**Kick-off: underground cable bolting rig**

Mining contractors secure the roof of their drifts with steel strand grouted into long holes. Crews still do much of this by hand, close to unsecured rock. We are to build a wheeled drill rig that drills the hole, fills it with cement grout, pushes the strand in and cuts it, with one operator on board. We expect to sell 20 a year.

**Work.** Holes go into the roof and shoulders, up to 25 m deep, in drifts 5 m wide and 5 to 7 m high. The rig must take the mines' own stock: 51 mm bits on R32 rods 1,830 mm long, and 15.2 mm strand in 850 kg coils, 1,220 mm outside and 860 mm inside. It carries 500 kg of bagged cement where a helper can reach the mixer.

**Site.** Mines give us 400 V and 75 kW by trailing cable, and water by hose. Between sites the rig drives itself, without the cable, through the same drifts. It needs 14 km/h on the level and must climb 1 in 7. It may be 3.2 m wide on the move, with 250 mm under it. The outer wheels must turn within a 7.5 m radius. Total mass is 25 t at most.

**Safety.** Floors are broken and uneven. The rig must not tip, whatever the operator does with the controls. The operator needs protection from falling rock to ISO 3449, and a stop button must be in reach at each work place.

**Money and making.** This is a premium machine. Buyers pay for metres bolted per shift, so running time counts for more than price, but we won't pay for show. We are a heavy plate and welding shop with its own machining. Twenty a year won't repay casting patterns, moulds or press tools. Our deburring drum takes nothing over 300 mm long, so the edges of larger plates are dressed by hand.

## Design

**One hole, three tools**

The hard part is to find the same 51 mm hole three times, up to 7 m above the floor: with the drill, the grout hose and the strand. A second boom for grouting would have to find it again by eye. So I put everything on one head that stays where it drilled. The drill draws back, and a cranked tube turns first a grout nozzle and then the strand's mouth onto the drill line.

A magazine holds 19 rods, and a swinging arm hands them over. With the 1,525 mm starter rod the string is 1.525 + 19 x 1.83 = 36.3 m. The feed travels 2,040 mm, enough for a rod, its thread and a gap.

The head is 3.94 m long with its floor stinger drawn in, so it stands upright in a 5 m drift. It slides 1,400 mm in a cradle, which turns on two rotary actuators and a tilting wrist for fans of holes.

**Boom and carrier**

A fixed 2,780 mm boom would put the top of the head at 1,780 + 2,780 sin 58° + 2,893 = 7,031 mm. That touches 7 m only at its upper stop, with no choice of hole. A fixed 3,980 mm boom would carry about 3 t of wrist and head 1.2 m further forward on every drive, which is 35 kNm more toward tipping. I choose a telescope with 1,200 mm of stroke, which reaches 8.05 m.

For steering I compare two layouts on a 3,530 mm wheelbase. A rigid frame with front wheels at 35° runs its axles on radii of 6.15 and 5.04 m, so the rear cuts the corner by 1.1 m. A frame hinged midway runs both on 1,765 / tan 17.5° = 5.60 m, and it needs no steered drive axle. I take the hinge, with two pins in line 582 mm apart.

Two rigid axles would lift a wheel on broken floor. The rear axle therefore rocks 10° each way. The price is that the rig stands on a triangle when it is on its wheels, and I estimate that a fully swung boom tips it. Four jacks carry it for work, the front pair on beams that slide out 375 mm. Each pushes 210 bar x 6,362 mm² = 134 kN, against 245 kN for the whole rig at 25 t. Swing, telescope and roll-over run only when all four jacks have taken load; otherwise they can only creep back to their parked place. The jacks rise and the brakes release only with the boom parked.

**What the joints ask**

- **Lift:** a 180 mm cylinder pushes 534 kN. Its lever is 588 mm with the boom level and 366 mm at 58°, so it gives 314 and 196 kNm. I estimate the load at 198 and 130 kNm.
- **Swing:** 27 kNm at the shortest lever. On a 5° cross slope the boom asks about (198 + 15) sin 5° = 19 kNm; the 15 is there because its pin stands 300 mm ahead of the swing axis.
- **Wrist:** the swing actuator gives 42 kNm against an estimated 38, and roll-over 40 against 36. A tenth in hand is thin, and at 205 and 270 kg both units are light for such torques, so their supplier must confirm them.
- **Telescope:** 3 t acting 2.7 m ahead of the front pads makes 79 kNm. The 245 x 265 x 16 inner tube, with its rounded corners, has a section modulus of 1.09 million mm³, so it sees about 73 MPa. The pads are then 550 mm apart, which puts 144 kN on a rear pad. The outer tube's 15 mm wall has no band there; its bending has to be worked out.
- **Feed:** a 63 mm cylinder pushes 65 kN, and ropes double its stroke and halve its force to 33 kN. The drill needs 25.
- **Magazine:** ten rods on one side of a level rotor ask about 120 Nm of its 400.
- **Strand:** 25 m weighs 270 N, and the rollers push with 2 kN.

The main pivots use 80 mm pins in bronze bushes, and the steering, swing, lift and tilt cylinders turn on 50 or 80 mm pins. These pins are greased from their ends, and a flat on each head lies against a welded stop so that the pin can't turn in its fork. There are 20 nipples in all.

**Power without the cable**

A 110 kW diesel drives both axles through a three-speed gearbox. At 2,200 rpm, 1.5:1 and 20:1 the 1,140 mm tyres run 15.8 km/h. In first gear 560 Nm x 5 x 20 = 56 kNm reaches the wheels, or 98 kN. Climbing 1 in 7 at 25 t takes 35 kN, plus about 7 for rolling.

For work, the mine supply runs a 55 kW pump motor, a 7.5 kW compressor, a 4 kW water pump and a 3.7 kW transformer with the battery charger. The oil tank stands above the pumps, so the suction hose falls all the way. At 197 l/min its 63 mm bore carries 1.05 m/s.

The oil, water and air hoses to the head are clamped at two hangers under the boom. One loop then serves swing and lift, one the telescope, and one the wrist and head. Stop buttons at the console, mixer and tail drop the contactor, the diesel's fuel valve and the brake release together. Load-holding valves keep the cylinders where they are, but the feed cylinder, the retainer, the rod grippers and the rotary actuators are specified without them and need them too.

**Building twenty a year**

Frames, boom and head are S355 plate and tube, cut, welded and, where the main pins run, line-bored. Castings would need patterns that twenty rigs don't repay. Covers and tanks are S235 sheet, cut and folded. Pins are turned from 42CrMo4, hardened and ground. The feed beam is an aluminium extrusion, and the acetal slide ways are sawn from a profile, so each needs its own die. Quotes must show that twenty a year repay these, or both get milled from stock. Large plates get a 0.3 mm edge break by brush before folding or welding. Axles, engine, gearbox, cylinders, actuators, rock drill and pumps are bought.

The two frames are built up separately and joined at the hinge. Then come wheels, mixer, platform, pedestal and boom, wrist, the finished head, and last the canopy. Side doors unbolt for service, and two bolted rings let the magazine's rotor out.

**Against the memo**

- **Drift height, 5 to 7 m:** not fully met. The reach is 3.94 to 8.05 m, but the stinger reaches the floor only under roofs up to 6.1 m; above that the head isn't braced. The stinger needs 0.9 m more stroke, and its leg and cylinder a check against buckling: only 0.25 m of the tube then stays in the housing, against 1.15 m now.
- **Drift width, 5 m:** met for the rig itself; set up, it is 3.55 m wide. Reach into both shoulders isn't shown and has to be drawn out.
- **Driving through the same drifts:** met. With the boom at 25° and the head upright and drawn in, the top is at 4.45 m. The head then hangs 0.5 m above the floor, nearly 4 m ahead of the front wheels, so the driver must raise the boom at the foot of a ramp and lower it at the top, where the head gains 4 m / 7 = 0.57 m on a roof 0.55 m away.
- **25 m holes:** met for rods, with about 36 m usable, and for the grout hose: I estimate that 7 of its 35 m lie between reel and hole. Grouting under pressure is to be tested.
- **Mines' stock:** met for rods and bits. The reel's arms measure 859 mm across their corners for the coils' 860, so the mines must give the coils' tolerance and the arms must be cut to suit it. The 1,525 mm starter rod must be stocked as well.
- **500 kg of cement:** met at work only. With the bags and a helper at the platform's outer edge, its cylinder sees about 17 kN and holds 45. The platform folds for driving, so the bags need a rack elsewhere.
- **400 V, 75 kW:** not shown. The ratings add up to 70 kW, and motor losses use up the rest, so the controller must limit the pump's power; then full load is to be tested. The trailing cable's heating on its reel has to be worked out.
- **14 km/h and 1 in 7:** met by calculation, 15.8 km/h and 98 kN.
- **3.2 m wide:** met at 2.88 m, platform folded.
- **250 mm clearance:** met; the raised jack feet are lowest, at 300 mm. The strand's guide hose hangs to the floor and must be tied up first.
- **7.5 m radius:** met, 6.6 m at the outer wheels. Head and tail sweep wider.
- **25 t:** estimated at 23 t, to be weighed.
- **No tipping:** not fully met. Lift, tilt and wrist swing aren't interlocked. At full steering lock, with the head tilted back and swung aside, I estimate 13 mm of margin. Drive with the boom at about 25°, the head upright and the wrist straight. Angle sensors on these three joints must let the controller hold them near that posture until the jacks have taken load, and let the jacks rise only once they are back in it; how far lift may move for a ramp, and what cross slope that posture stands at full steering lock, have to be worked out. So do the margin and the jack loads at full reach on the jacks. Nothing senses yet that the front beams are out; each needs a switch.
- **ISO 3449:** to be tested.
- **Stop buttons:** not fully met. The operator has one on the console, but the mixer's is 1.3 m ahead of the drum, a step away from where the cement goes in, and the tail's is on the left only. The drum and the tail's right side each need one more.
- **Metres per shift:** not shown; the time for a whole 25 m bolt has to be worked out.
- **Price:** not costed.

Some weak spots stay open too. The strand runs bare through the carrier, with tight bends at the side inlet. It can catch a hand, so it needs a guide hose from tail to guide box, on a new route with no bend tighter than the coil's inner radius of 430 mm, and its drag must be tested. The strand's tip bender is only a fixed boss. Without a bent tip the strand can slide out of the roof, so a working bender is needed, and a test that the bent tip passes the strand tube's 28 mm bore and still holds in a 51 mm hole full of wet grout. The platform's hoops and stake stand loose in their sockets and must come out before it folds. Each needs a locking pin, or it can lift out as the helper leans on it. The indexer's shaft has no seal and needs one, the rod arm's upper crank may need fitting, the short bolts rely on thread locker, and some electric leads bend tightly and need wider routes. Rod grippers, retainer and strand shear are specified as bought units; we may have to build them ourselves.

**What can still tip, catch or fall**

The changes I ask for above aren't in the model that follows yet. All of them hold up its release.

design.py (build123d, millimetres) builds the pieces and their assembly, and ends with product, the parts list, where each made piece names the folder of its shop programs. Its other words: bodies: what moves as one, the first standing still; joins: how the copies of a body hold; joints: a tree, each at 0 in the pose drawn; stops: copies that meet at the end of a range; loops: pins that close a linkage; couples: gears, screws, belts and cables; rolls: how it runs on the floor; cables: drawn only; order: each copy with the way it comes from, and how far; show: about six seconds of the product at work; along: threaded on before the wire is fixed; carries: the load of its use; yearly: how many are made in a year; spec: the ratings, loads, sizes and flows of such a product; drives: what moves each axis; tools: tool points with their payload. Part 1 of 8:

FILE: design.py
"""Underground cable bolting rig: articulated carrier, telescopic boom and bolting head.

+x is the rig's right, +y forward, z up; the origin lies on the floor under the steering hinge.
Plates of one weldment are drawn about that weldment's datum, as on its drawing.
"""
import functools
import math

from build123d import *


# ======== Main sizes ========
HALF = 1000  # half the carrier's width
AXLE_Y = 1765  # each axle from the steering hinge
WHEEL_D, WHEEL_W = 1140, 315
AXLE_Z = WHEEL_D / 2
STEER, ROCK = 35, 10  # degrees each way
RAIL_X, RAIL_T = 440, 50  # inner face and thickness of the frame rails
RAIL_OUT = RAIL_X + RAIL_T
BELLY_Z = 420  # ground clearance
DECK_Z, DECK_T = 1000, 12  # top of the rear side decks
FLOOR_Z = 1174  # underside of the operator's floor
SKIN = 4  # covers
HOSE_HOLE = 22
EDGE_BREAK = 0.3  # cut steel is brushed on both sides before it is folded, welded or painted; the break isn't drawn

SWING, LIFT, REACH = 12, 27, 3230  # boom to the left, boom up, boom pin to wrist pin
TILT, WRIST_SWING = -33, -12
HEAD_AT = 950  # roll-over axis, from the head's rear end
FEED_AT = 2060  # shank's shoulder, from the head's rear end
BEAM_OUT = 375  # front jack beams

# Boom
SWING_Y = 1900
BOOM_PIN = (300, 1780)  # ahead of the swing axis, above the floor
BOOM_SHORT, BOOM_STROKE = 2780, 1200
TILT_TO_SWING, SWING_TO_HEAD = 330, 620

# Pivots: a 70 tongue between two 40 plates on an 80 pin; a cylinder's eye between two 25 lugs on a 50 pin
FORK_T, TONGUE_T, FORK_GAP = 40, 70, 72
FORK_H = 2 * FORK_T + FORK_GAP
LUG_T, LUG_GAP, LUG_R = 25, 60, 55
LUG_H = 2 * LUG_T + LUG_GAP
BIG_PIN, MID_PIN, SMALL_PIN, BUSH_D, PROUD = 80, 50, 25, 100, 0.8
FINE_PITCH = {10: 1, 18: 1, 26: 1.5}
# Each pivot is greased through its pin into a groove of its bush, and a flat on the pin's head lies against a stop on the fork
PIN_HEAD, PIN_STOP, PIN_STOP_PLAY = 16, (20, 90, 15), 0.5
NIPPLE_D, NIPPLE_L, NIPPLE_TAP, NIPPLE_POCKET = 10, 5.5, 10, (22, 11)  # DIN 71412 A M10x1
GREASE_WAY, GREASE_HOLE, GREASE_GROOVE = NIPPLE_D - FINE_PITCH[NIPPLE_D], 5, (4, 1.5)
NIPPLE_SEAT, PIN_TIP = PIN_HEAD - NIPPLE_POCKET[1], 11  # above a pin's grip, and past it
JIG_HOLE = 7  # two in each bored plate hold it in the welding jig and on the boring mill
CLEAR = {4: 4.5, 6: 6.6, 8: 9, 10: 11, 12: 13.5, 16: 17.5, 20: 22, 24: 26}  # clearance holes
PITCH = {4: 0.7, 6: 1, 8: 1.25, 10: 1.5, 12: 1.75, 16: 2, 20: 2.5, 24: 3}
HEXAGON = {6: (10, 4), 8: (13, 5.3), 10: (16, 6.4), 12: (18, 7.5), 16: (24, 10), 20: (30, 12.5), 24: (36, 15)}  # ISO 4017 flats, head
# DIN 471: groove, thickness, width, lug height, plier hole, lug width, gap
CIRCLIP = {25: (23.9, 1.2, 3, 4.4, 2, 4, 4.2), 50: (47, 2, 5.1, 6.9, 2.5, 5, 6.3), 80: (76.5, 2.5, 7.4, 8.6, 3, 6, 9.3)}

S355, S235, PIN_STEEL = "structural steel S355", "mild steel S235", "alloy steel 42CrMo4"
BRONZE, ALUMINIUM, HDPE, ACETAL, RUBBER = "phosphor bronze", "aluminium 6063-T6", "HDPE", "acetal (POM)", "rubber NR"
ORANGE, GREY, DARK = "#f04a14 paint", "#4c5054 paint", "#2b2d30 paint"
BLACK, WHITE, SILVER = "black paint", "white paint", "#c4c6c8 paint"

UP, DOWN, RIGHT, LEFT, FORE, AFT = (0, 0, 1), (0, 0, -1), (1, 0, 0), (-1, 0, 0), (0, 1, 0), (0, -1, 0)
CUT = Mode.SUBTRACT
BASED = (Align.CENTER, Align.CENTER, Align.MIN)
HERE, FLIP = Pos(), Rot(180, 0, 0)

PEDESTAL = Pos(0, SWING_Y, 0) * Rot(0, 0, SWING)
BOOM = PEDESTAL * Pos(0, *BOOM_PIN) * Rot(LIFT, 0, 0)
TIP = BOOM * Pos(0, REACH, 0)
WRIST = TIP * Rot(TILT, 0, 0)
BRACKET = WRIST * Pos(0, TILT_TO_SWING, 0) * Rot(0, 0, WRIST_SWING)
CRADLE = BRACKET * Pos(0, SWING_TO_HEAD, 0)
HEAD = CRADLE * Pos(0, 0, -HEAD_AT)
CARRIAGE = HEAD * Pos(0, 0, FEED_AT)


# ======== Places and patterns ========
def at(origin, axis=UP, across=None):
    """A place whose z runs along axis and whose x runs across."""
    return Plane(origin, across or (FORE if abs(Vector(axis).normalized().X) > 0.99 else RIGHT), axis).location


def deck(z):
    """A level plate drawn in x and y, from z upward."""
    return Pos(0, 0, z)


def side(x):
    """A lengthwise plate drawn in y and z, from x to the right."""
    return at((x, 0, 0), RIGHT)


def cross(y):
    """A cross plate drawn in x and z, from y aft."""
    return at((0, y, 0), AFT)


def decks(z, t):
    return [deck(z), deck(z + t) * Rot(0, 180, 0)]


def sides(x, t):
    return [side(x), side(-x - t)]


def crosses(y, t):
    return [cross(y), at((0, y - t, 0), FORE, LEFT)]


def on(place, points, z=0):
    """Bolts that go down into a place's x-y plane, with their heads at z."""
    return [place * Pos(u, v, z) for u, v in points]


def under(place, points, z=0):
    return [place * Pos(u, v, z) * FLIP for u, v in points]


def both_sides(points, x):
    """Bolts that go into the rig's right and left side."""
    return on(side(x), points) + under(side(-x), points)


def point(frame, x=0, y=0, z=0):
    return tuple((frame * Pos(x, y, z)).position)


def way(frame, axis):
    return tuple((frame * Pos(*axis)).position - frame.position)


def along(a, b, across):
    """At a, looking toward b."""
    return at(a, Vector(b) - Vector(a), across)


def beyond(a, b, across):
    """At b, looking away from a."""
    return at(b, Vector(b) - Vector(a), across)


def copies(piece, places, *frames):
    return [frame * place * piece for frame in frames or [HERE] for place in places]


def polar(r, angle, x=0, y=0):
    return x + r * math.cos(math.radians(angle)), y + r * math.sin(math.radians(angle))


def ring(d, count, start=0, x=0, y=0):
    return [polar(d / 2, start + 360 * k / count, x, y) for k in range(count)]


def grid(w, h, x=0, y=0, nx=2, ny=2):
    """nx by ny points, w by h over all, about x, y."""
    return [(x + w * (i - (nx - 1) / 2) / max(nx - 1, 1), y + h * (j - (ny - 1) / 2) / max(ny - 1, 1)) for i in range(nx) for j in range(ny)]


def moved(points, x, y):
    return [(u + x, v + y, *radius) for u, v, *radius in points]


# ======== Outlines: corners (x, y) or (x, y, radius), in order ========
def rect(x0, x1, y0, y1, r=0):
    return [(x0, y0, r), (x1, y0, r), (x1, y1, r), (x0, y1, r)]


def around(before, centre, r, after):
    """From one corner, anticlockwise round an eye of radius r, to the next."""
    seen = [math.degrees(math.atan2(p[1] - centre[1], p[0] - centre[0])) for p in (before, after)]
    spread = [math.degrees(math.acos(r / math.dist(p[:2], centre))) for p in (before, after)]
    first = seen[0] + spread[0]
    sweep = (seen[1] - spread[1] - first) % 360
    return [before, *[(*polar(r / math.cos(math.radians(sweep / 4)), first + sweep * k / 4, *centre), r) for k in (1, 3)], after]


def turn_at(a, b, c):
    """The signed angle by which the way a-b-c turns at b."""
    return (math.atan2(c[1] - b[1], c[0] - b[0]) - math.atan2(b[1] - a[1], b[0] - a[0]) + math.pi) % (2 * math.pi) - math.pi


def strip(line, t, r):
    """The section of a sheet of thickness t that lies to the left of line, bent with inside radius r."""
    near, far = [], []
    for k, p in enumerate(line):
        a, b = (line[k - 1], p) if k else (p, line[1])
        bend = turn_at(a, p, line[k + 1]) if 0 < k < len(line) - 1 else 0
        normal = math.atan2(b[1] - a[1], b[0] - a[0]) + math.pi / 2 + bend / 2
        near.append((*p, (r + t if bend > 0 else r) if bend else 0))
        far.append((*polar(t / math.cos(bend / 2), math.degrees(normal), *p), (r if bend > 0 else r + t) if bend else 0))
    return near + far[::-1]


def rounded_way(corners, closed):
    """Lines and arcs through corners [(vector, radius)]."""
    arcs = []
    for k, (p, r) in enumerate(corners):
        if not r:
            arcs.append((p, p, p))
            continue
        back, ahead = (corners[k - 1][0] - p).normalized(), (corners[(k + 1) % len(corners)][0] - p).normalized()
        half = math.radians(back.get_angle(ahead)) / 2
        arcs.append((p + back * (r / math.tan(half)), p + (back + ahead).normalized() * (r / math.sin(half) - r), p + ahead * (r / math.tan(half))))
    with BuildLine() as line:
        for k, (start, middle, end) in enumerate(arcs):
            if (k or closed) and (start - arcs[k - 1][2]).length > 1e-4:
                Line(arcs[k - 1][2], start)
            if corners[k][1]:
                ThreePointArc(start, middle, end)
    return line.wire()


def face_of(outline):
    clockwise = sum(turn_at(outline[k - 2], outline[k - 1], p) for k, p in enumerate(outline)) < 0
    return Face(rounded_way([(Vector(p[0], p[1]), p[2] if len(p) > 2 else 0) for p in outline[:: -1 if clockwise else 1]], True))


# ======== Features and stock shapes ========
def block(x0, x1, y0, y1, z0, z1, r=0, mode=Mode.ADD):
    extrude(deck(z0) * face_of(rect(x0, x1, y0, y1, r)), z1 - z0, UP, mode=mode)


def drum(start, axis, d, length, mode=Mode.ADD):
    with Locations(at(start, axis)):
        Cylinder(d / 2, length, align=BASED, mode=mode)


def posts(points, d, z0, z1, mode=Mode.ADD):
    with Locations(*[(x, y, z0) for x, y in points]):
        Cylinder(d / 2, z1 - z0, align=BASED, mode=mode)


def hexagon(flats, z0, z1):
    extrude(deck(z0) * face_of(ring(flats / math.cos(math.pi / 6), 6)), z1 - z0, UP)


def plate(outline, t, holes=None, windows=()):
    """A cut plate. outline: corners, or a disc's diameter; holes: {diameter: centres}; windows: outlines."""
    with BuildPart() as part:
        with BuildSketch():
            if isinstance(outline, list):
                add(face_of(outline))
            else:
                Circle(outline / 2)
            for d, centres in (holes or {}).items():
                with Locations(*centres):
                    Circle(d / 2, mode=CUT)
            if windows:
                add([face_of(window) for window in windows], mode=CUT)
        extrude(amount=t)
    return part.part


def folded(line, t, length, holes=(), r=None):
    """A sheet folded along z; holes: (place on the sheet, axis, diameter)."""
    with BuildPart() as part:
        extrude(face_of(strip(line, t, r or (1.5 * t if t < 6 else 2 * t))), length, UP)
        for where, axis, d in holes:
            drum(Vector(where) - Vector(axis) * 1.5 * t, axis, d, 3 * t, CUT)
    return part.part


def half_hood(width, depth, t, length, holes=()):
    # A channel deeper than it is wide is folded in halves, which are welded along its crown at y = 0
    return folded([(width / 2, -depth), (width / 2, 0), (0, 0)], t, length, holes)


def halves(length, *places):
    return [place * turn for place in places for turn in (HERE, Pos(0, 0, length) * Rot(0, 180, 0))]


def box_tube(w, h, wall, length, holes=()):
    """Hollow section along z; holes: (start, axis, diameter, depth)."""
    with BuildPart() as part:
        with BuildSketch():
            RectangleRounded(w, h, 2 * wall)
            RectangleRounded(w - 2 * wall, h - 2 * wall, wall, mode=CUT)
        extrude(amount=length)
        for hole in holes:
            drum(*hole, CUT)
    return part.part


def tube(d, wall, length):
    return plate(d, length, {d - 2 * wall: [(0, 0)]})


def bent_tube(points, d, wall, r):
    path = rounded_way([(Vector(p), r if 0 < k < len(points) - 1 else 0) for k, p in enumerate(points)], False)
    with BuildPart() as part:
        with BuildSketch(Plane(points[0], z_dir=Vector(points[1]) - Vector(points[0]))):
            Circle(d / 2)
            if wall:
                Circle(d / 2 - wall, mode=CUT)
        sweep(path=path)
    return part.part


def turned(profile):
    """A round piece about z from its half section [(radius, z)]."""
    with BuildPart() as part:
        with BuildSketch(Plane.XZ):
            add(face_of(profile))
        revolve(axis=Axis.Z)
    return part.part


def tapped(d, points, z0, z1, place=HERE, male=False, pitches=PITCH):
    return [{"male": male, "d": d, "pitch": pitches[d], "from": point(place, *p, z0), "to": point(place, *p, z1)} for p in points]


# ======== Bolts, pins and bushes ========
# Bolts are class 10.9 and go in with thread locker
@functools.cache
def hex_bolt(d, length):
    flats, head = HEXAGON[d]
    with BuildPart() as bolt:
        with BuildSketch():
            RegularPolygon(flats / 2, 6, major_radius=False)
        extrude(amount=head)
        drum((0, 0, 0), DOWN, d, length)
    return bolt.part


@functools.cache
def hex_nut(d, height):
    with BuildPart() as nut:
        with BuildSketch():
            RegularPolygon(HEXAGON[d][0] / 2, 6, major_radius=False)
            Circle(d / 2, mode=CUT)
        extrude(amount=height)
    return nut.part


def relief(r):
    """The groove under a head, where tool and wheel run out."""
    return [(r, -3), (r - 0.5, -3), (r - 0.5, 0)]


@functools.cache
def pivot_pin(d, grip, locked=False):
    """Headed pin, ground to f7, with a DIN 471 groove 0.4 past its grip; the head bears on z = 0."""
    groove, t = CIRCLIP[d][:2]
    r, head, high = (d - 0.06) / 2, d / 2 + (10 if d > 25 else 5), 12 if d > 25 else 6
    if locked:
        head, high = 0.75 * d, PIN_HEAD
    start, end, tip = -grip - 0.4, -grip - 0.55 - t, -grip - (PIN_TIP if d > 25 else 7)
    shank = [(r - 1, tip), (r, tip + 1), (r, end), (groove / 2, end), (groove / 2, start), (r, start), *relief(r)]
    return turned([(0, tip), *shank, (head, 0), (head, high - 1), (head - 1, high), (0, high)])


def pin_flat(d):
    return d / 2 + 1


def greased_pin(d, grip, *bushes, outlet=RIGHT):
    """bushes: their middles, from the head. The first is greased from a pocket in the head, a second from the tip; the head's flat looks toward +x.

    The outlets lie on the flat's side, which the boom's weight keeps in compression, or across the load where it reverses."""
    with BuildPart() as pin:
        add(pivot_pin(d, grip, locked=True))
        block(pin_flat(d), d, -d, d, 0, PIN_HEAD, mode=CUT)
        drum((0, 0, PIN_HEAD), DOWN, *NIPPLE_POCKET, CUT)
        for middle, end, inward in zip(bushes, (NIPPLE_SEAT, -grip - PIN_TIP), (DOWN, UP)):
            drum((0, 0, end), inward, NIPPLE_D, NIPPLE_TAP, CUT)
            drum((0, 0, end), inward, GREASE_WAY, abs(end + middle) + GREASE_HOLE, CUT)
            drum((0, 0, -middle), outlet, GREASE_HOLE, d, CUT)
    return pin.part


def make_pin_stop():
    """Welded along its back and ends; its face is x = 0."""
    width, length, t = PIN_STOP
    return plate(rect(0, width, -length / 2, length / 2, 2), t)


def stops_of(places, d):
    return [place * Pos(pin_flat(d) + PIN_STOP_PLAY, 0) for place in places]


def make_grease_nipple():
    with BuildPart() as nipple:
        add(turned([(0, -NIPPLE_L), (NIPPLE_D / 2, -NIPPLE_L), (NIPPLE_D / 2, 3), (2.4, 4), (2.4, 5.5), (3.25, 7), (2, 9.5), (0, 9.5)]))
        hexagon(11, 0, 3)
    return nipple.part


@functools.cache
def circlip(d):
    groove, t, width, lug, hole, wide, gap = CIRCLIP[d]
    inner, across = groove / 2, (gap + wide) / 2
    with BuildPart() as clip:
        with BuildSketch() as flat:
            with Locations((0, 0.2 * width)):
                Circle(inner + 0.8 * width)
            with Locations((-across, -0.6 * inner), (across, -0.6 * inner)):
                Rectangle(wide, inner + lug, align=(Align.CENTER, Align.MAX))
            Circle(inner + lug, mode=Mode.INTERSECT)
            Circle(inner, mode=CUT)
            Rectangle(gap, inner + 2 * lug, align=(Align.CENTER, Align.MAX), mode=CUT)
            fillet(flat.vertices(), 0.15 * width)
            with Locations(*grid(2 * across, 0, 0, -math.sqrt((inner + lug - hole) ** 2 - across**2), ny=1)):
                Circle(hole / 2, mode=CUT)
        extrude(amount=t)
    return clip.part


def clip_seats(places, d, grip):
    return [place * Pos(0, 0, -grip - 0.45 - CIRCLIP[d][1]) for place in places]


def bush(length):
    """Pressed into an H7 bore, which closes its own bore to size; it has a lead-in outside and inside, and stands proud as the thrust face."""
    inner, outer, end = (BIG_PIN + 0.08) / 2, (BUSH_D + 0.09) / 2, length / 2
    edge, floor = GREASE_GROOVE[0] / 2, inner + GREASE_GROOVE[1]
    half = [(floor, edge), (inner, edge), (inner, end - 1), (inner + 1, end), (outer - 1, end), (outer, end - 1)]
    return turned(half + [(r, -z) for r, z in half[::-1]])


def make_long_bush():
    return bush(TONGUE_T + 2 * PROUD)


def make_short_bush():
    with BuildPart() as short:
        add(bush(FORK_T + PROUD))
        drum((0, 0, 0), FORE, GREASE_HOLE, BUSH_D, CUT)  # in the axle's cradle it is pressed in with this hole over the grease way
    return short.part


# ======== Bought cylinders, motors and lamps ========
# bore, rod, stroke, closed length, pin, width of the base eye, width of the rod eye
STEER_RAM = (100, 56, 430, 770, MID_PIN, 59, 59)
LIFT_RAM = (180, 110, 690, 1130, BIG_PIN, TONGUE_T, TONGUE_T)
BOOM_RAM = (90, 63, BOOM_STROKE, BOOM_SHORT - 415, MID_PIN, 299, 209)
TILT_RAM = (125, 70, 420, 880, MID_PIN, 159, 59)
BEAM_RAM = (50, 30, BEAM_OUT, 735, SMALL_PIN, 225, 200)
CANOPY_RAM = (50, 30, 350, 1090, SMALL_PIN, 110, 91)
PLATFORM_RAM = (63, 35, 450, 745, SMALL_PIN, 80, 80)
HEAD_RAM = (80, 50, 1400, 1680, SMALL_PIN, 39, 39)
STINGER_RAM = (63, 45, 2200, 3560, SMALL_PIN, 129, 97)


def ram_eye(pin, width, toward, greased):
    """An eye about the x axis, with its neck toward +z or -z."""
    with BuildPart() as eye:
        drum((-width / 2, 0, 0), RIGHT, 1.9 * pin, width)
        neck = min(width, 1.2 * pin) / 2
        block(-neck, neck, -0.6 * pin, 0.6 * pin, *sorted((0, toward * (1.6 * pin + 1))))
        drum((-width / 2, 0, 0), RIGHT, pin + 0.1, width, CUT)
        if greased:
            drum((-GREASE_GROOVE[0] / 2, 0, 0), RIGHT, pin + 2 * GREASE_GROOVE[1], GREASE_GROOVE[0], CUT)  # its bush is drawn in one with it
    return eye.part


def ram_tube(bore):
    return round(1.14 * bore + 3)


def ram_barrel(bore, rod, stroke, closed, pin, base_eye, rod_eye, greased=False):
    """Along z from its base pin, with two ports toward +y."""
    neck, outer = 1.6 * pin, ram_tube(bore)
    floor, front = neck + 0.25 * bore, closed - neck - 10
    with BuildPart() as barrel:
        drum((0, 0, neck), UP, outer, front - neck)
        chamfer(barrel.edges().filter_by(GeomType.CIRCLE), 3)
        for z in (floor + 15, floor + stroke + 0.5 * bore):
            drum((0, 0, z), FORE, 26, outer / 2 + 6)
        drum((0, 0, floor), UP, bore, stroke + 0.5 * bore + 0.4, CUT)
        drum((0, 0, floor), UP, rod + 0.1, closed, CUT)
        add(ram_eye(pin, base_eye, 1, greased))
    return barrel.part


def ram_rod(bore, rod, stroke, closed, pin, base_eye, rod_eye, greased=False):
    """Along -z from its own pin."""
    tail = 1.6 * pin + 0.25 * bore + 0.2 - closed
    with BuildPart() as piston:
        drum((0, 0, tail), UP, bore - 0.1, 0.5 * bore)
        drum((0, 0, tail), UP, rod, -tail - 1.6 * pin)
        add(ram_eye(pin, rod_eye, -1, greased))
    return piston.part


def ram_name(ram, greased=False):
    eyes = "eyes with hardened bushes and grease grooves" if greased else "eyes"
    return f"hydraulic cylinder {ram[0]}/{ram[1]} x {ram[2]}, {ram[4]} mm {eyes}, with load-holding valves, 210 bar"


def push(bore, bar=210):
    """A cylinder's force in N at the pressure of its relief valve."""
    return round(bar / 10 * math.pi * bore**2 / 4, -2)


# body diameter and length, flange, its thickness, bolt, bolts apart, shaft, shoulder, square, its length
BIG_MOTOR = (170, 240, 220, 20, 16, 170, 70, 50, 48, 20)
SMALL_MOTOR = (90, 150, 130, 12, 10, 100, 40, 16, 28, 25)
ARM_ACTUATOR = (125, 190, 150, 12, 10, 115, *SMALL_MOTOR[6:])
SQUARE_PLAY, SQUARE_R = 0.2, 2  # the square holes on their shafts are broached and stay bare
HUB_T = BIG_MOTOR[9] + 5  # a clamped hub is thicker than its square is long, so that the washer bears on it and not on the shaft


def motor_case(d, length, flange, t, bolt, apart, shaft, shoulder, square, square_l):
    """Its flange seats on z = 0; the shaft leaves toward +z."""
    with BuildPart() as case:
        drum((0, 0, 0), DOWN, d, length)
        chamfer(case.edges().sort_by(Axis.Z)[0], 6)
        block(-flange / 2, flange / 2, -flange / 2, flange / 2, -t, 0, 15)
        block(-0.3 * d, 0.3 * d, 0, d / 2 + 8, 15 - length, -0.5 * length, 5)  # port block
        posts(grid(apart, apart), CLEAR[bolt], -t, 0, CUT)
        drum((0, 0, 0), DOWN, shaft + 0.1, 0.6 * length, CUT)
        drum((0, 0, -0.3 * length), DOWN, 1.6 * shaft + 0.1, 0.3 * length + 0.2, CUT)
    return case.part


def motor_shaft(d, length, flange, t, bolt, apart, shaft, shoulder, square, square_l):
    with BuildPart() as rotor:
        drum((0, 0, -0.3 * length - 0.1), DOWN, 1.6 * shaft, 0.3 * length)
        drum((0, 0, shoulder), DOWN, shaft, shoulder + 0.5 * length)
        block(-square / 2, square / 2, -square / 2, square / 2, shoulder, shoulder + square_l - 0.2, 3)
        drum((0, 0, shoulder + square_l), DOWN, bolt, 2.5 * bolt, CUT)
    return rotor.part


def motor_bolts(motor, x=0, y=0):
    return grid(motor[5], motor[5], x, y)


def motor_seat(motor, x=0, y=0):
    """The holes of a plate that carries a motor."""
    return {motor[6] + 4: [(x, y)], motor[4]: motor_bolts(motor, x, y)}


def square_drive(motor, x=0, y=0):
    half = (motor[8] + SQUARE_PLAY) / 2
    return rect(x - half, x + half, y - half, y + half, SQUARE_R)


def shaft_thread(motor):
    return tapped(motor[4], [(0, 0)], motor[7] + motor[9] - 0.2, motor[7] + motor[9] - 2.5 * motor[4])


def make_big_motor_case():
    return motor_case(*BIG_MOTOR)


def make_big_motor_shaft():
    return motor_shaft(*BIG_MOTOR)


LAMP_BOLTS = grid(0, 136, nx=1)


def make_lamp_housing():
    with BuildPart() as lamp:
        block(-55, 55, -55, 55, 0, 55, 14)
        block(-18, 18, -80, 80, 0, 6, 8)
        posts(LAMP_BOLTS, CLEAR[8], 0, 6, CUT)
        block(-46, 46, -46, 46, 45, 55, 10, CUT)
    return lamp.part


def make_lamp_lens():
    with BuildPart() as lens:
        block(-46, 46, -46, 46, 45, 58, 10)
        fillet(lens.edges().group_by(Axis.Z)[-1], 3)
    return lens.part


def make_red_lamp():
    with BuildPart() as lamp:
        block(-55, 55, -55, 55, 0, 70, 12)
        fillet(lamp.edges().group_by(Axis.Z)[-1], 8)
        block(-18, 18, -80, 80, 0, 6, 8)
        posts(LAMP_BOLTS, CLEAR[8], 0, 6, CUT)
    return lamp.part


STOP_BOLTS = grid(0, 96, nx=1)


def make_stop_box():
    with BuildPart() as box:
        block(-34, 34, -34, 34, 0, 53, 6)
        block(-14, 14, -58, 58, 0, 6, 6)
        posts(STOP_BOLTS, CLEAR[8], 0, 6, CUT)
    return box.part


def make_stop_button():
    return turned([(0, 53), (14, 53), (14, 73), (20, 73), (20, 88, 3), (0, 92)])


VALVE_BOLTS = grid(380, 200)


def make_valve_bank():
    with BuildPart() as bank:
        block(-210, 210, -120, 120, 0, 15, 10)
        for x, _ in grid(275, 0, nx=6, ny=1):
            block(x - 26, x + 26, -80, 80, 15, 150, 4)
            drum((x, -115, 95), FORE, 44, 230)
        posts(grid(275, 70, nx=6), 28, 150, 175)
        posts(VALVE_BOLTS, CLEAR[12], 0, 15, CUT)
    return bank.part


# ======== Axles and wheels ========
AXLE_TUBE, SEAT_Z, SEAT_T = 220, 700, 30
AXLE_BOLTS = grid(700, 290)
HUB_X, STUDS = 860, ring(335, 10)  # ISO 4107 wheel face
SHAFT_D, SPLINE_L, NOSE_L, AXLE_RATIO = 50, 60, 240, 20  # splined drive shafts and the axles' inputs
CARDAN_Z = 760
CARDAN_SLOPE = math.degrees(math.atan2(CARDAN_Z - AXLE_Z, AXLE_Y))
AXLE = f"planetary drive axle {AXLE_RATIO}:1 with differential and spring-applied wet disc brakes"


def splines(start, axis, size, length, mode=Mode.ADD):
    extrude(at(start, axis) * face_of(ring(size / math.cos(math.pi / 6), 6)), length, axis, mode=mode)


def axle_housing(nose):
    """About the axle's middle; nose: the angle by which its input rises."""
    pinion = Rot(nose, 0, 0) * at((0, 0, 0), FORE)
    with BuildPart() as axle:
        half = [(0, 930), (60, 930), (60, 760), (170, 760), (170, 600), (AXLE_TUBE / 2, 560), (AXLE_TUBE / 2, 230), (150, 150)]
        add(turned(half + [(r, -z) for r, z in half[::-1]]), rotation=(0, 90, 0))
        drum((0, -170, 0), FORE, 290, 340)
        drum((0, 0, 0), way(pinion, UP), 160, NOSE_L)
        for x in (-350, 350):
            block(x - 50, x + 50, -180, 180, SEAT_Z - AXLE_Z - 30, SEAT_Z - AXLE_Z, 10)
            block(x - 50, x + 50, -100, 100, 0, SEAT_Z - AXLE_Z - 30)
        posts(AXLE_BOLTS, CLEAR[24], SEAT_Z - AXLE_Z - 30, SEAT_Z - AXLE_Z, CUT)
        drum((-930, 0, 0), RIGHT, SHAFT_D + 0.1, 1860, CUT)
        drum((0, 0, 0), way(pinion, UP), 80.1, NOSE_L, CUT)
        drum(point(pinion, z=39.8), way(pinion, UP), 110.1, 60.4, CUT)
    return axle.part


def make_front_axle():
    return axle_housing(CARDAN_SLOPE)


def make_rear_axle():
    return axle_housing(0)


def make_axle_pinion():
    with BuildPart() as pinion:
        drum((0, 0, SHAFT_D / 2 + 1), UP, 80, NOSE_L - SHAFT_D / 2 - 1)
        drum((0, 0, 40), UP, 110, 60)
        splines((0, 0, NOSE_L), DOWN, SHAFT_D + 0.1, SPLINE_L, CUT)
    return pinion.part


def make_axle_hub():
    with BuildPart() as hub:
        add(turned([(60.05, -99.8), (195, -99.8), (195, 0), (140, 0), (140, 105), (120, 125), (0, 125), (0, 70.2), (60.05, 70.2)]))
        drum((0, 0, 0.5 - HUB_X), UP, SHAFT_D, HUB_X + 80)  # half shaft
        posts(STUDS, 20, 0, 40)
        posts(ring(190, 8), 20, 125, 133)
    return hub.part


def make_rim():
    with BuildPart() as rim:
        well = [(254, -140), (290, -140), (290, -152), (242, -152), (242, 0), (140.3, 0), (140.3, 14), (242, 14), (242, 116), (290, 116), (290, 104), (254, 104)]
        add(turned(well))
        posts(STUDS, CLEAR[20], 0, 14, CUT)
    return rim.part


def make_tyre():
    middle, half, r = HALF - WHEEL_W / 2 - HUB_X, WHEEL_W / 2, WHEEL_D / 2
    with BuildPart() as tyre:
        wall = [(254, 121.5), (292, 121.5), (370, half, 90), (480, half, 150), (r, half - 18, 35)]
        add(turned([(a, middle + z, *b) for a, z, *b in wall] + [(a, middle - z, *b) for a, z, *b in wall[::-1]]))
        for hand in (1, -1):
            with Locations((0, 0, middle + hand * 100)), PolarLocations(r, 22, 4 * hand):
                Box(64, 52, 160, rotation=(18 * hand, 0, 0), mode=CUT)
    return tyre.part


def wheel_place(hand, y):
    return at((hand * HUB_X, y, AXLE_Z), (hand, 0, 0))


def seat_plate(half_w, half_l):
    return plate(rect(-half_w, half_w, -half_l, half_l), SEAT_T, {24: AXLE_BOLTS}, [rect(-200, 200, -200, 200, 40)])


CRADLE_L = 270  # inner face of the rocking cradle's ends from the axle
TRUNNION_GRIP, TRUNNION_BORE, TRUNNION_BOLTS = 2 * FORK_T + 1, 64, ring(125, 4, 45)
CRADLE_EYE = 110
CRADLE_NIPPLE = at((0, AXLE_Z - CRADLE_EYE, FORK_T / 2), AFT)  # the trunnions are hollow, so their bushes are greased from under the cradle


def make_cradle_seat():
    return seat_plate(400, CRADLE_L)


def make_cradle_end():
    top = SEAT_Z + SEAT_T
    right = [(60, AXLE_Z - CRADLE_EYE, CRADLE_EYE), (400, SEAT_Z - 20), (400, top)]
    with BuildPart() as end:
        add(plate(right + [(-x, *rest) for x, *rest in right[::-1]], FORK_T, {BUSH_D: [(0, AXLE_Z)], JIG_HOLE: [(-200, top - 70), (200, top - 70)]}))
        drum(point(CRADLE_NIPPLE), FORE, GREASE_WAY, CRADLE_EYE, CUT)
        drum(point(CRADLE_NIPPLE), FORE, NIPPLE_D, NIPPLE_TAP, CUT)
    return end.part


def make_trunnion():
    r, bore, end = (BIG_PIN - 0.06) / 2, TRUNNION_BORE / 2, -TRUNNION_GRIP
    with BuildPart() as trunnion:
        add(turned([(bore, end), (r - 1, end), (r, end + 1), *relief(r), (78, 0), (78, 14), (77, 15), (bore, 15)]))
        posts(TRUNNION_BOLTS, CLEAR[12], 0, 15, CUT)
    return trunnion.part  # hollow for the drive shaft


# ======== Rear frame ========
TAIL_Y, TAIL_T, REAR_FRONT = -4480, 25, -700
BEARER_Z, BEARER_T = 860, 25
GUARD_Z = 1320  # top of the rear mudguards
ARCH_Y = -2400
SIDE_X = HALF - DECK_T  # inner face of the side frames
HINGE_Z = (440, FLOOR_Z - FORK_H)  # undersides of the two hinge forks
STEER_Z, STEER_EYE, STEER_BASE = 720, (300, -60), (330, 960)
ROCK_STOP = AXLE_Z + RAIL_OUT * math.tan(math.radians(ROCK)) + AXLE_TUBE / 2 / math.cos(math.radians(ROCK))
ENGINE_Y, GEARBOX_Y, RADIATOR_Y = -2660, -1600, -3215
ENGINE_BOLTS, GEARBOX_BOLTS, RADIATOR_BOLTS = grid(770, 640), grid(770, 700), grid(770, 0, ny=1)
JACK_Z, JACK_BOLTS, REAR_JACK = BELLY_Z, grid(112, 112), (890, -2590)
PACK_AT, PACK_BOLTS = (-735, -3800), grid(406, 349)  # IEC 250M feet
PUMP_INLET = (-170, 960, 260)  # on the power pack, under the oil tank's floor
DUST_AT, DUST_BOLTS = (-640, -2600), grid(230, 300)
CABINET_AT, CABINET_BOLTS, DECK_EARTH = (815, -3330), grid(220, 1060), (770, -2700)
WATER_AT, WATER_BOLTS = (830, -4250), grid(220, 220)
AIR_AT, AIR_BOLTS = (735, -1340), grid(400, 380)
BATTERY_AT, BATTERY_BOLTS, TRAY_Z = (775, -3590), grid(340, 440), 640
CABLE_REEL, CABLE_REEL_D, CABLE_REEL_X = (-4000, 1500), 1380, (-60, 560)
STAND_T = 25
STAND_X = (CABLE_REEL_X[0] - BIG_MOTOR[7], CABLE_REEL_X[1] + BIG_MOTOR[7])  # seats of the reel's motor and slip ring


def make_rear_rail():
    arch = [(-AXLE_Y - 190, BELLY_Z), (-AXLE_Y - 190, ROCK_STOP, 80), (-AXLE_Y + 190, ROCK_STOP, 80), (-AXLE_Y + 190, BELLY_Z)]
    top = [(REAR_FRONT, GUARD_Z), (ARCH_Y, GUARD_Z), (ARCH_Y, DECK_Z), (TAIL_Y, DECK_Z)]
    hose_ways = {120: [(-4380, 850), (-3090, 730), (-2300, 700), (-900, 1150)]}
    return plate([(TAIL_Y, 700), (-3870, 600), (-3200, BELLY_Z), *arch, (REAR_FRONT, BELLY_Z), *top], RAIL_T, hose_ways)


def make_cradle_cross():
    holes = {BIG_PIN: [(0, AXLE_Z)], 12: moved(TRUNNION_BOLTS, 0, AXLE_Z), JIG_HOLE: [(-300, 700), (300, 700)]}
    return plate(rect(-RAIL_X, RAIL_X, BELLY_Z + 20, BEARER_Z), FORK_T, holes)


def make_engine_cross():
    return plate(rect(-RAIL_X, RAIL_X, 450, BEARER_Z), FORK_T, {120: grid(500, 0, 0, 720, ny=1)})


def make_hinge_cross():
    return plate(rect(-RAIL_X, RAIL_X, BELLY_Z, GUARD_Z), FORK_T, {200: [(0, CARDAN_Z)]}, [rect(-330, 330, 890, 1020, 50)])


def make_belly_plate():
    return plate(rect(-RAIL_X, RAIL_X, -3200, -2130), FORK_T, {100: [(0, ENGINE_Y)]})


REAR_VALVE, FILTERS, FILTER_BOLTS = Pos(200, -815, GUARD_Z + 25), Pos(-240, -815, GUARD_Z + 25), grid(300, 160)


def make_hinge_top():
    bolts = [point(REAR_VALVE, *p)[:2] for p in VALVE_BOLTS] + [point(FILTERS, *p)[:2] for p in FILTER_BOLTS]
    return plate(rect(10 - RAIL_OUT, RAIL_OUT - 10, -935, REAR_FRONT + 5, 20), 25, {12: bolts})


def make_filter_block():
    with BuildPart() as filters:
        block(-175, 175, -105, 105, 0, 15, 10)
        block(-125, 125, -100, 100, 15, 120, 8)
        posts(grid(130, 0, 0, 45, ny=1), 105, 120, 430)
        posts(grid(130, 0, 0, -52, ny=1), 80, 120, 340)
        posts(FILTER_BOLTS, CLEAR[12], 0, 15, CUT)
    return filters.part


def make_engine_bearer():
    bolts = moved(ENGINE_BOLTS, 0, ENGINE_Y) + moved(GEARBOX_BOLTS, 0, GEARBOX_Y) + moved(RADIATOR_BOLTS, 0, RADIATOR_Y)
    return plate(rect(330, RAIL_X, -3290, -1150), BEARER_T, {16: [p for p in bolts if p[0] > 0]})


def make_hinge_tongue():
    return plate(around((RAIL_X - 20, REAR_FRONT), (0, 0), 110, (20 - RAIL_X, REAR_FRONT)), TONGUE_T, {BUSH_D: [(0, 0)], JIG_HOLE: [(-100, -400), (100, -400)]})


def make_steering_arm():
    return plate(around((RAIL_X - 20, REAR_FRONT), STEER_EYE, LUG_R, (130, REAR_FRONT)), LUG_T, {MID_PIN: [STEER_EYE], JIG_HOLE: [(285, -250), (285, -600)]})


def make_tail_plate():
    return plate(rect(-915, 915, 700, DECK_Z - 50), TAIL_T, {}, [rect(-100, 380, 760, 900, 50)])


def make_outrigger():
    return plate(rect(RAIL_OUT, SIDE_X, BELLY_Z + 20, DECK_Z - DECK_T), 20, {140: [(700, 800)]})


def make_tray_hanger():
    top = DECK_Z - DECK_T
    return plate([(RAIL_OUT, TRAY_Z), (SIDE_X, TRAY_Z), (SIDE_X, top), (585, top), (585, 790, 20), (RAIL_OUT, 790)], 20, {100: [(780, 850)]})


def make_jack_shelf():
    return plate(rect(RAIL_OUT, SIDE_X, -2780, ARCH_Y), 20, {112: [REAR_JACK], 16: moved(JACK_BOLTS, *REAR_JACK)})


def make_battery_tray():
    return plate(rect(RAIL_OUT, SIDE_X, -3880, -3300), DECK_T, {CLEAR[12]: moved(BATTERY_BOLTS, *BATTERY_AT)})


def make_right_deck():
    outline = [(580, -4420), (SIDE_X, -4420), (SIDE_X, ARCH_Y), (RAIL_OUT, ARCH_Y), (RAIL_OUT, -3450), (580, -3450, 20)]
    return plate(outline, DECK_T, {120: [REAR_JACK], 100: [(580, -3380), (600, -2620)], 12: moved(CABINET_BOLTS, *CABINET_AT) + moved(WATER_BOLTS, *WATER_AT), 8: [DECK_EARTH]})


def make_left_deck():
    holes = {120: [(-REAR_JACK[0], REAR_JACK[1])], 100: [(-900, -3150)], CLEAR[20]: moved(PACK_BOLTS, *PACK_AT), 12: moved(DUST_BOLTS, *DUST_AT)}
    return plate(rect(-SIDE_X, -RAIL_OUT, -4420, ARCH_Y), DECK_T, holes)


def mudguard(bolts):
    holes = [((y, GUARD_Z - 4, x - RAIL_OUT), FORE, CLEAR[12]) for x, y in bolts]
    return folded([(ARCH_Y + 6, DECK_Z + 1), (-2110, GUARD_Z - 8), (-1110, GUARD_Z - 8)], 8, SIDE_X - RAIL_OUT, holes)


def make_right_mudguard():
    return mudguard(moved(AIR_BOLTS, *AIR_AT))


def make_left_mudguard():
    return mudguard([])


# The tanks stand on the mudguards, which are their floors: 270 l of oil on the left, 140 l of fuel on the right
TANK_X, TANK_W, TANK_H, TANK_Y, TANK_T = 735, 474, 610, -2095, 5
OIL_L, FUEL_L = 965, 505
FILLER_D, PORT_X, OIL_PORT_Y, FUEL_PORT_Y = 60, 120, (100,), (100,)
TANK_TOP = deck(GUARD_Z + TANK_H)


def tank_shell(length, ports):
    """The two halves' holes take the filler caps and the fuel line."""
    return half_hood(TANK_W, TANK_H, TANK_T, length, [((PORT_X, 0, length - y), FORE, FILLER_D) for y in ports])


def tank_ports(x, length, ports):
    return [(x + PORT_X, TANK_Y + y) for y in ports] + [(x - PORT_X, TANK_Y + length - y) for y in ports]


OIL_PORTS, FUEL_PORTS = tank_ports(-TANK_X, OIL_L, OIL_PORT_Y), tank_ports(TANK_X, FUEL_L, FUEL_PORT_Y)
FILLERS = [OIL_PORTS[0], FUEL_PORTS[1]]

# The oil tank's rear end is thick, and takes all its ports: the pumps draw from its foot, and the oil comes back under the lowest level
# A flanged port: flange, bolt circle, opening in the tank, the hose's bore and outside, how far its fitting reaches in
SUCTION_PORT, RETURN_PORT = (150, 125, 90, 63, 76, 260), (115, 90, 60, 32, 45, 650)
PORTED_T, FLANGE_T, PORT_BOLT, PORT_BOLT_DEPTH = 20, 10, 8, 15  # the bolt holes are blind, so that no oil reaches them
VALVE_L, RETURN_L, STEERING_OUTLET = 170, 100, (110, 0, 95)
PLUG_D, PLUG_L = 26, 14  # DIN 3852 M26x1.5 ports
SUCTION_AT, RETURN_AT, DRAIN_AT = (-145, 100), (135, 320), (135, 22)
PLUGS_AT = [DRAIN_AT, *grid(0, 100, -165, 490, 1)]  # the drain, and the sight glasses for the lowest and the highest level
TANK_REAR = at((-TANK_X, TANK_Y, GUARD_Z), AFT)
OIL_SUCTION, OIL_RETURN = on(TANK_REAR, [SUCTION_AT, RETURN_AT], PORTED_T)
PORT_BOLTS = ring(SUCTION_PORT[1], 4, 45, *SUCTION_AT) + ring(RETURN_PORT[1], 4, 45, *RETURN_AT)


def make_oil_tank_shell():
    return tank_shell(OIL_L, OIL_PORT_Y)


def make_fuel_tank_shell():
    return tank_shell(FUEL_L, FUEL_PORT_Y)


def tank_end(t, holes=None):
    half = TANK_W / 2 + 6
    return plate([(-half, 0), (half, 0), (half, TANK_H + 6, 15), (-half, TANK_H + 6, 15)], t, holes)


def make_tank_end():
    return tank_end(TANK_T)


def make_ported_tank_end():
    with BuildPart() as end:
        add(tank_end(PORTED_T, {SUCTION_PORT[2]: [SUCTION_AT], RETURN_PORT[2]: [RETURN_AT], PLUG_D: PLUGS_AT}))
        posts(PORT_BOLTS, PORT_BOLT, PORTED_T - PORT_BOLT_DEPTH, PORTED_T, CUT)
    return end.part


def port_fitting(port, length):
    flange, circle, opening, bore, hose, reach = port
    add(plate(flange, FLANGE_T, {CLEAR[PORT_BOLT]: ring(circle, 4, 45)}))
    drum((0, 0, 0), UP, hose + 4, length)
    drum((0, 0, 0), DOWN, opening - 4, reach)
    drum((0, 0, 5 - reach), UP, bore, reach + length, CUT)
    for z in range(40, 240, 40):
        drum((-opening / 2, 0, z - reach), RIGHT, 24, opening, CUT)


def make_suction_valve():
    body, (branch, _, branch_z), (bore, hose) = SUCTION_PORT[3] + 22, STEERING_OUTLET, RETURN_PORT[3:5]
    with BuildPart() as valve:
        drum((0, 0, 0), UP, body, branch_z + 30)
        drum((0, 0, branch_z), RIGHT, hose + 4, branch)
        drum((0, 0, 45), FORE, 22, body / 2 + 25)
        block(-11, 11, body / 2 + 20, body / 2 + 26, 30, VALVE_L)  # the lever is drawn open, in one with the body
        port_fitting(SUCTION_PORT, VALVE_L)
        drum((0, 0, branch_z), RIGHT, bore, branch, CUT)
    return valve.part


def make_return_diffuser():
    with BuildPart() as pipe:
        port_fitting(RETURN_PORT, RETURN_L)
    return pipe.part


def make_tank_plug():
    with BuildPart() as plug:
        drum((0, 0, 0), DOWN, PLUG_D, PLUG_L)
        drum((0, 0, 0), UP, 31, 3)
        hexagon(24, 3, 11)
        drum((0, 0, 8), UP, 16, 3, CUT)
        drum((0, 0, 4), DOWN, 16, PLUG_L + 4, CUT)
    return plug.part  # its pane is drawn in one with it


def groove(hole, sheet):
    """The lip and the groove of a rubber part that is pushed into a sheet under z = 0."""
    return [(hole / 2 - 2, -sheet - 6), (hole / 2 + 1.5, -sheet - 1), (hole / 2 + 1.5, -sheet), (hole / 2, -sheet), (hole / 2, 0)]


def grommet(hole, sheet, bore):
    return turned([(bore / 2, -sheet - 6), *groove(hole, sheet), (hole / 2 + 5, 0), (hole / 2 + 5, 5, 3), (bore / 2, 5)])


def make_filler_cap():
    return turned([(0, -TANK_T - 6), *groove(FILLER_D, TANK_T), (45, 0), (45, 35, 8), (0, 35)])


def make_fuel_grommet():
    return grommet(FILLER_D, TANK_T, 12.5)


# Side covers: DOOR_Y holds the edges of three doors in a row, from the tail forward; the grey band lies between DOOR_Z
DOOR_Z, DOOR_GAP = (1018, 1866), 6
DOOR_Y = (-4385, -3975, -2420, -1110)
HOOD_Z, HOOD_TOP, HOOD_EDGE, HOOD_SLOPE = 1872, 2335, (150, 90), 9.2
VENT, VENT_PITCH, VENT_Z = (52, 32), (82, 49), 1708
ARCH = [(ARCH_Y, 1018), (-2105, GUARD_Z - 10, 60), (-1420, GUARD_Z - 10, 60), (DOOR_Y[3], 1215)]
TAIL_DOOR_BOLTS = grid(340, 798, -4183, 1442)
MID_DOOR_BOLTS = grid(1480, 798, -3198, 1442)
ARCH_DOOR_BOLTS = [(-2385, 1150), (-2385, 1841), (-1145, 1841), (-1145, 1290)]
TAIL_SKIRT_BOLTS = [(-3835, 985), (-3590, 985), (-3350, 985), (-3350, 490), (-3835, 610)]
JACK_SKIRT_BOLTS = [(-3270, 985), (-3270, 740), (-3270, 470), (-2440, 985), (-2440, 470)]
REAR_HOOD_BOLTS = [(y, 1896) for y in (-4200, -3350, -2500)]
FRONT_HOOD_BOLTS = [(y, 1896) for y in (-2340, -1190)]
SIDE_BOLTS = TAIL_DOOR_BOLTS + MID_DOOR_BOLTS + ARCH_DOOR_BOLTS + TAIL_SKIRT_BOLTS + JACK_SKIRT_BOLTS + REAR_HOOD_BOLTS + FRONT_HOOD_BOLTS
SKIRT_WINDOW = rect(-2880, -2640, 440, 630, 20)
STRAND_INLET = (-4270, 800)


def make_side_frame():
    outline = [(-4420, 730), (-3870, 575), (-3200, 400), (-2480, 375), (ARCH_Y, 420), *ARCH, (DOOR_Y[3], 1920), (-4420, 1920)]
    doors = [rect(-4330, -4035, 1070, 1826, 20), rect(-3915, -2480, 1070, 1826, 20), rect(-2360, -1170, 1370, 1826, 20)]
    return plate(outline, DECK_T, {8: SIDE_BOLTS, 70: [STRAND_INLET]}, [*doors, rect(-3862, -3318, 636, 950, 10), SKIRT_WINDOW, rect(-4130, -3930, 880, 935, 15)])


def make_strand_inlet():
    return tube(120, 22, 45)


def vents(y, count, size=VENT, pitch=VENT_PITCH, z=VENT_Z, rows=5):
    return [rect(u - size[0] / 2, u + size[0] / 2, v - size[1] / 2, v + size[1] / 2) for u, v in grid(pitch[0] * (count - 1), pitch[1] * (rows - 1), y, z, count, rows)]

def make_tail_door():
    windows = [*vents(-4195, 4), rect(-4330, -4060, 1180, 1395, 25)]
    return plate(rect(DOOR_Y[0], DOOR_Y[1] - DOOR_GAP, *DOOR_Z, 6), SKIN, {CLEAR[8]: TAIL_DOOR_BOLTS}, windows)


def make_middle_door():
    windows = [*vents(-3198, 18), rect(-2960, -2780, 1240, 1445, 15)]
    return plate(rect(DOOR_Y[1], DOOR_Y[2] - DOOR_GAP, *DOOR_Z, 6), SKIN, {CLEAR[8]: MID_DOOR_BOLTS}, windows)


def make_arch_door():
    outline = [(DOOR_Y[2], DOOR_Z[0]), *ARCH, (DOOR_Y[3], DOOR_Z[1], 6), (DOOR_Y[2], DOOR_Z[1], 6)]
    return plate(outline, SKIN, {CLEAR[8]: ARCH_DOOR_BOLTS}, vents(-1765, 14))


def make_tail_skirt():
    top = DOOR_Z[0] - DOOR_GAP
    window = [(-3800, 830, 15), (-3680, 830, 15), (-3680, 890, 10), (-3570, 890, 15), (-3570, 965, 15), (-3800, 965, 15)]
    return plate([(-3870, 575), (-3320, 432), (-3320, top), (-3870, top)], SKIN, {CLEAR[8]: TAIL_SKIRT_BOLTS}, [window])


def make_jack_skirt():
    top = DOOR_Z[0] - DOOR_GAP
    return plate([(-3314, 430), (-3200, 400), (-2480, 375), (ARCH_Y, 420), (ARCH_Y, top), (-3314, top)], SKIN, {CLEAR[8]: JACK_SKIRT_BOLTS}, [SKIRT_WINDOW])


def hood_line(depth):
    """The hood's outer face, from its crown down each side."""
    edge = HALF + SKIN
    right = [(edge, -depth), (edge, -HOOD_EDGE[1]), (edge - HOOD_EDGE[0], 0)]
    return right + [(-x, z) for x, z in right[::-1]]


FRONT_HOOD = at((0, DOOR_Y[3], HOOD_TOP), AFT)
REAR_HOOD = Pos(0, DOOR_Y[2] - 22, HOOD_TOP) * Rot(HOOD_SLOPE, 0, 0) * cross(0)
LIFT_EYE_X, LIFT_EYE = 800, (-2500, 2400)
DUCT_D = 130


def make_front_hood():
    holes = [((x, z - HOOD_TOP, DOOR_Y[3] - y), RIGHT, CLEAR[8]) for y, z in FRONT_HOOD_BOLTS for x in (HALF, -HALF)]
    holes += [((math.copysign(480, x), -2, DOOR_Y[3] - y), FORE, 160) for x, y in FILLERS]  # hand holes for filling
    return folded(hood_line(HOOD_TOP - HOOD_Z), SKIN, DOOR_Y[3] - DOOR_Y[2], holes)


def make_rear_hood():
    flank = REAR_HOOD.inverse() * side(-HALF - 10)
    hood_vents = vents(-2945, 7, (44, 26), (76, 42), 1975, 4)
    trim = [(-4600, 1400), (-2200, 1400), (-2200, 2230), (DOOR_Y[2] - DOOR_GAP, 2230), (DOOR_Y[2] - DOOR_GAP, HOOD_Z), (-4600, HOOD_Z)]
    with BuildPart() as hood:
        add(folded(hood_line(HOOD_TOP - HOOD_Z + 20), SKIN, 1985))
        for outline in (trim, *hood_vents):
            extrude(flank * face_of(outline), 2 * HALF + 20, RIGHT, mode=CUT)
        for y, z in REAR_HOOD_BOLTS:
            drum(point(flank, y, z), RIGHT, CLEAR[8], 2 * HALF + 20, CUT)
        block(CABLE_REEL_X[0] - 60, CABLE_REEL_X[1] + 60, -20, 10, 1130, 2000, mode=CUT)  # the cable reel stands through
        for x in (LIFT_EYE_X, -LIFT_EYE_X - 20):
            block(x - 8, x + 28, -20, 10, -10, 135, mode=CUT)
        drum((DUST_AT[0], -20, 160), FORE, DUCT_D + 40, 30, CUT)
    return hood.part


def make_lifting_eye():
    y, z = LIFT_EYE
    return plate(around((ARCH_Y, DECK_Z), LIFT_EYE, 58, (y - 45, DECK_Z)), 20, {60: [LIFT_EYE]})


PILLAR_Z, PILLAR_T = (730, 1915), 6
PILLAR_Y = TAIL_Y - TAIL_T - PILLAR_T
TAIL_LAMP, RED_LAMP, TAIL_STOP = (840, 1040), (840, 1800), (840, 1430)


def pillar(hand):
    line = [(690, PILLAR_Y), (925, PILLAR_Y), (HALF + PILLAR_T, -4430), (HALF + PILLAR_T, DOOR_Y[0] - 5)]
    bolts = moved(LAMP_BOLTS, *TAIL_LAMP) + moved(LAMP_BOLTS, *RED_LAMP) + (moved(STOP_BOLTS, *TAIL_STOP) if hand < 0 else [])
    holes = [((hand * x, PILLAR_Y + 3, z - PILLAR_Z[0]), FORE, CLEAR[8]) for x, z in bolts]
    holes += [((hand * x, PILLAR_Y + 3, z - PILLAR_Z[0]), FORE, 22) for x, z in (TAIL_LAMP, RED_LAMP, TAIL_STOP)[: 2 + (hand < 0)]]
    return folded([(hand * x, y) for x, y in line][::hand], PILLAR_T, PILLAR_Z[1] - PILLAR_Z[0], holes)


def make_right_pillar():
    return pillar(1)


def make_left_pillar():
    return pillar(-1)


def make_pillar_cap():
    return plate([(690, PILLAR_Y), (925, PILLAR_Y), (HALF + PILLAR_T, -4430), (HALF + PILLAR_T, -4421), (690, -4421)], PILLAR_T)


def make_motor_stand():
    outline = [(-3290, 640), *around((-3290, BEARER_Z), CABLE_REEL, 170, (TAIL_Y, DECK_Z - 50)), (TAIL_Y, 905), (-4200, 640)]
    return plate(outline, STAND_T, motor_seat(BIG_MOTOR, *CABLE_REEL))


def make_slip_ring_stand():
    return plate(around((CABLE_REEL[0] + 300, DECK_Z), CABLE_REEL, 170, (CABLE_REEL[0] - 300, DECK_Z)), STAND_T, motor_seat(BIG_MOTOR, *CABLE_REEL))


# ======== Strand reel and its frame ========
REEL_AT, REEL_D, REEL_WINDOW = (180, 1605), 1290, 1000
REEL_FRAME_Y, REEL_FRAME_T = -4850, 20
REEL = at((REEL_AT[0], REEL_FRAME_Y - REEL_FRAME_T, REEL_AT[1]), AFT)  # z runs aft from the frame's face
REEL_W, HUB_L, HUB_DISC_Z = 320, 275, 115
SPOKES, SPOKE_AT, SPOKE_T = 6, 48, 50
REEL_BOLTS = ring(250, 12, SPOKE_AT + 15) + ring(480, 6, SPOKE_AT + 30)
ROLLERS = [polar(708, angle) for angle in (76, 34, -30, -74, -122, 187, 135)]
ROLLER_L, ROLLER_D, STUB_D = 350, 95, 50
POST_X, POST, POST_Z0 = 760, 100, 950
CAMERA_AT, CAMERA_HOOD = (300, 2455), 170
CAMERA, CAMERA_BOLTS = at((CAMERA_AT[0], REEL_FRAME_Y - REEL_FRAME_T, CAMERA_AT[1]), AFT), grid(50, 0, ny=1)


def make_reel_frame():
    outline = [(-200, 900, 60), (460, 830, 60), (900, 1150, 40), (900, 1820, 40), (955, 1870, 30), (955, 1990, 30), (420, 2370), (420, 2560, 20), (180, 2560, 20), (180, 2370), (-400, 2180, 60), (-830, 1950, 40), (-830, 1150, 40)]
    holes = {BIG_PIN: [REEL_AT], STUB_D: moved(ROLLERS, *REEL_AT), 300: ring(760, 4, 45, *REEL_AT), CLEAR[8]: moved(CAMERA_BOLTS, *CAMERA_AT), 22: [CAMERA_AT]}
    return plate(outline, REEL_FRAME_T, holes)


def make_reel_post():
    return box_tube(POST, POST, 8, 1000)


def make_reel_arm():
    back = REEL_FRAME_Y + POST
    return plate([(back - POST, POST_Z0), (-4700, 800), (PILLAR_Y, PILLAR_Z[0]), (PILLAR_Y, POST_Z0), (back, 1250), (back, POST_Z0)], 25)


def make_reel_stay():
    return box_tube(50, 50, 5, PILLAR_Y - REEL_FRAME_Y - POST)


def make_spindle():
    r, end = (BIG_PIN - 0.06) / 2, HUB_L + 2.4
    return turned([(0, -REEL_FRAME_T - 15), (r, -REEL_FRAME_T - 15), (r, end - 1), (r - 1, end), (10, end), (10, end - 45), (0, end - 45)])


def make_roller_stub():
    with BuildPart() as stub:
        drum((0, 0, -REEL_FRAME_T), UP, STUB_D, ROLLER_L + REEL_FRAME_T + 1)
        drum((0, 0, ROLLER_L + 1), DOWN, 12, 30, CUT)
    return stub.part


def make_guard_roller():
    return tube(ROLLER_D, 22, ROLLER_L)


def make_roller_washer():
    return plate(68, 5, {CLEAR[12]: [(0, 0)]})


def make_camera_hood():
    return half_hood(CAMERA_HOOD, CAMERA_HOOD, 5, CAMERA_HOOD)


def make_camera():
    with BuildPart() as camera:
        block(-45, 45, -40, 40, 0, 120, 8)
        drum((0, 0, 120), UP, 55, 25)
        posts(CAMERA_BOLTS, 8, 0, 16, CUT)
    return camera.part


POLE_D = 25
POLE_TOPS = [(925, -5240, 2440), (-680, -5240, 2450), (975, -4445, 2290)]
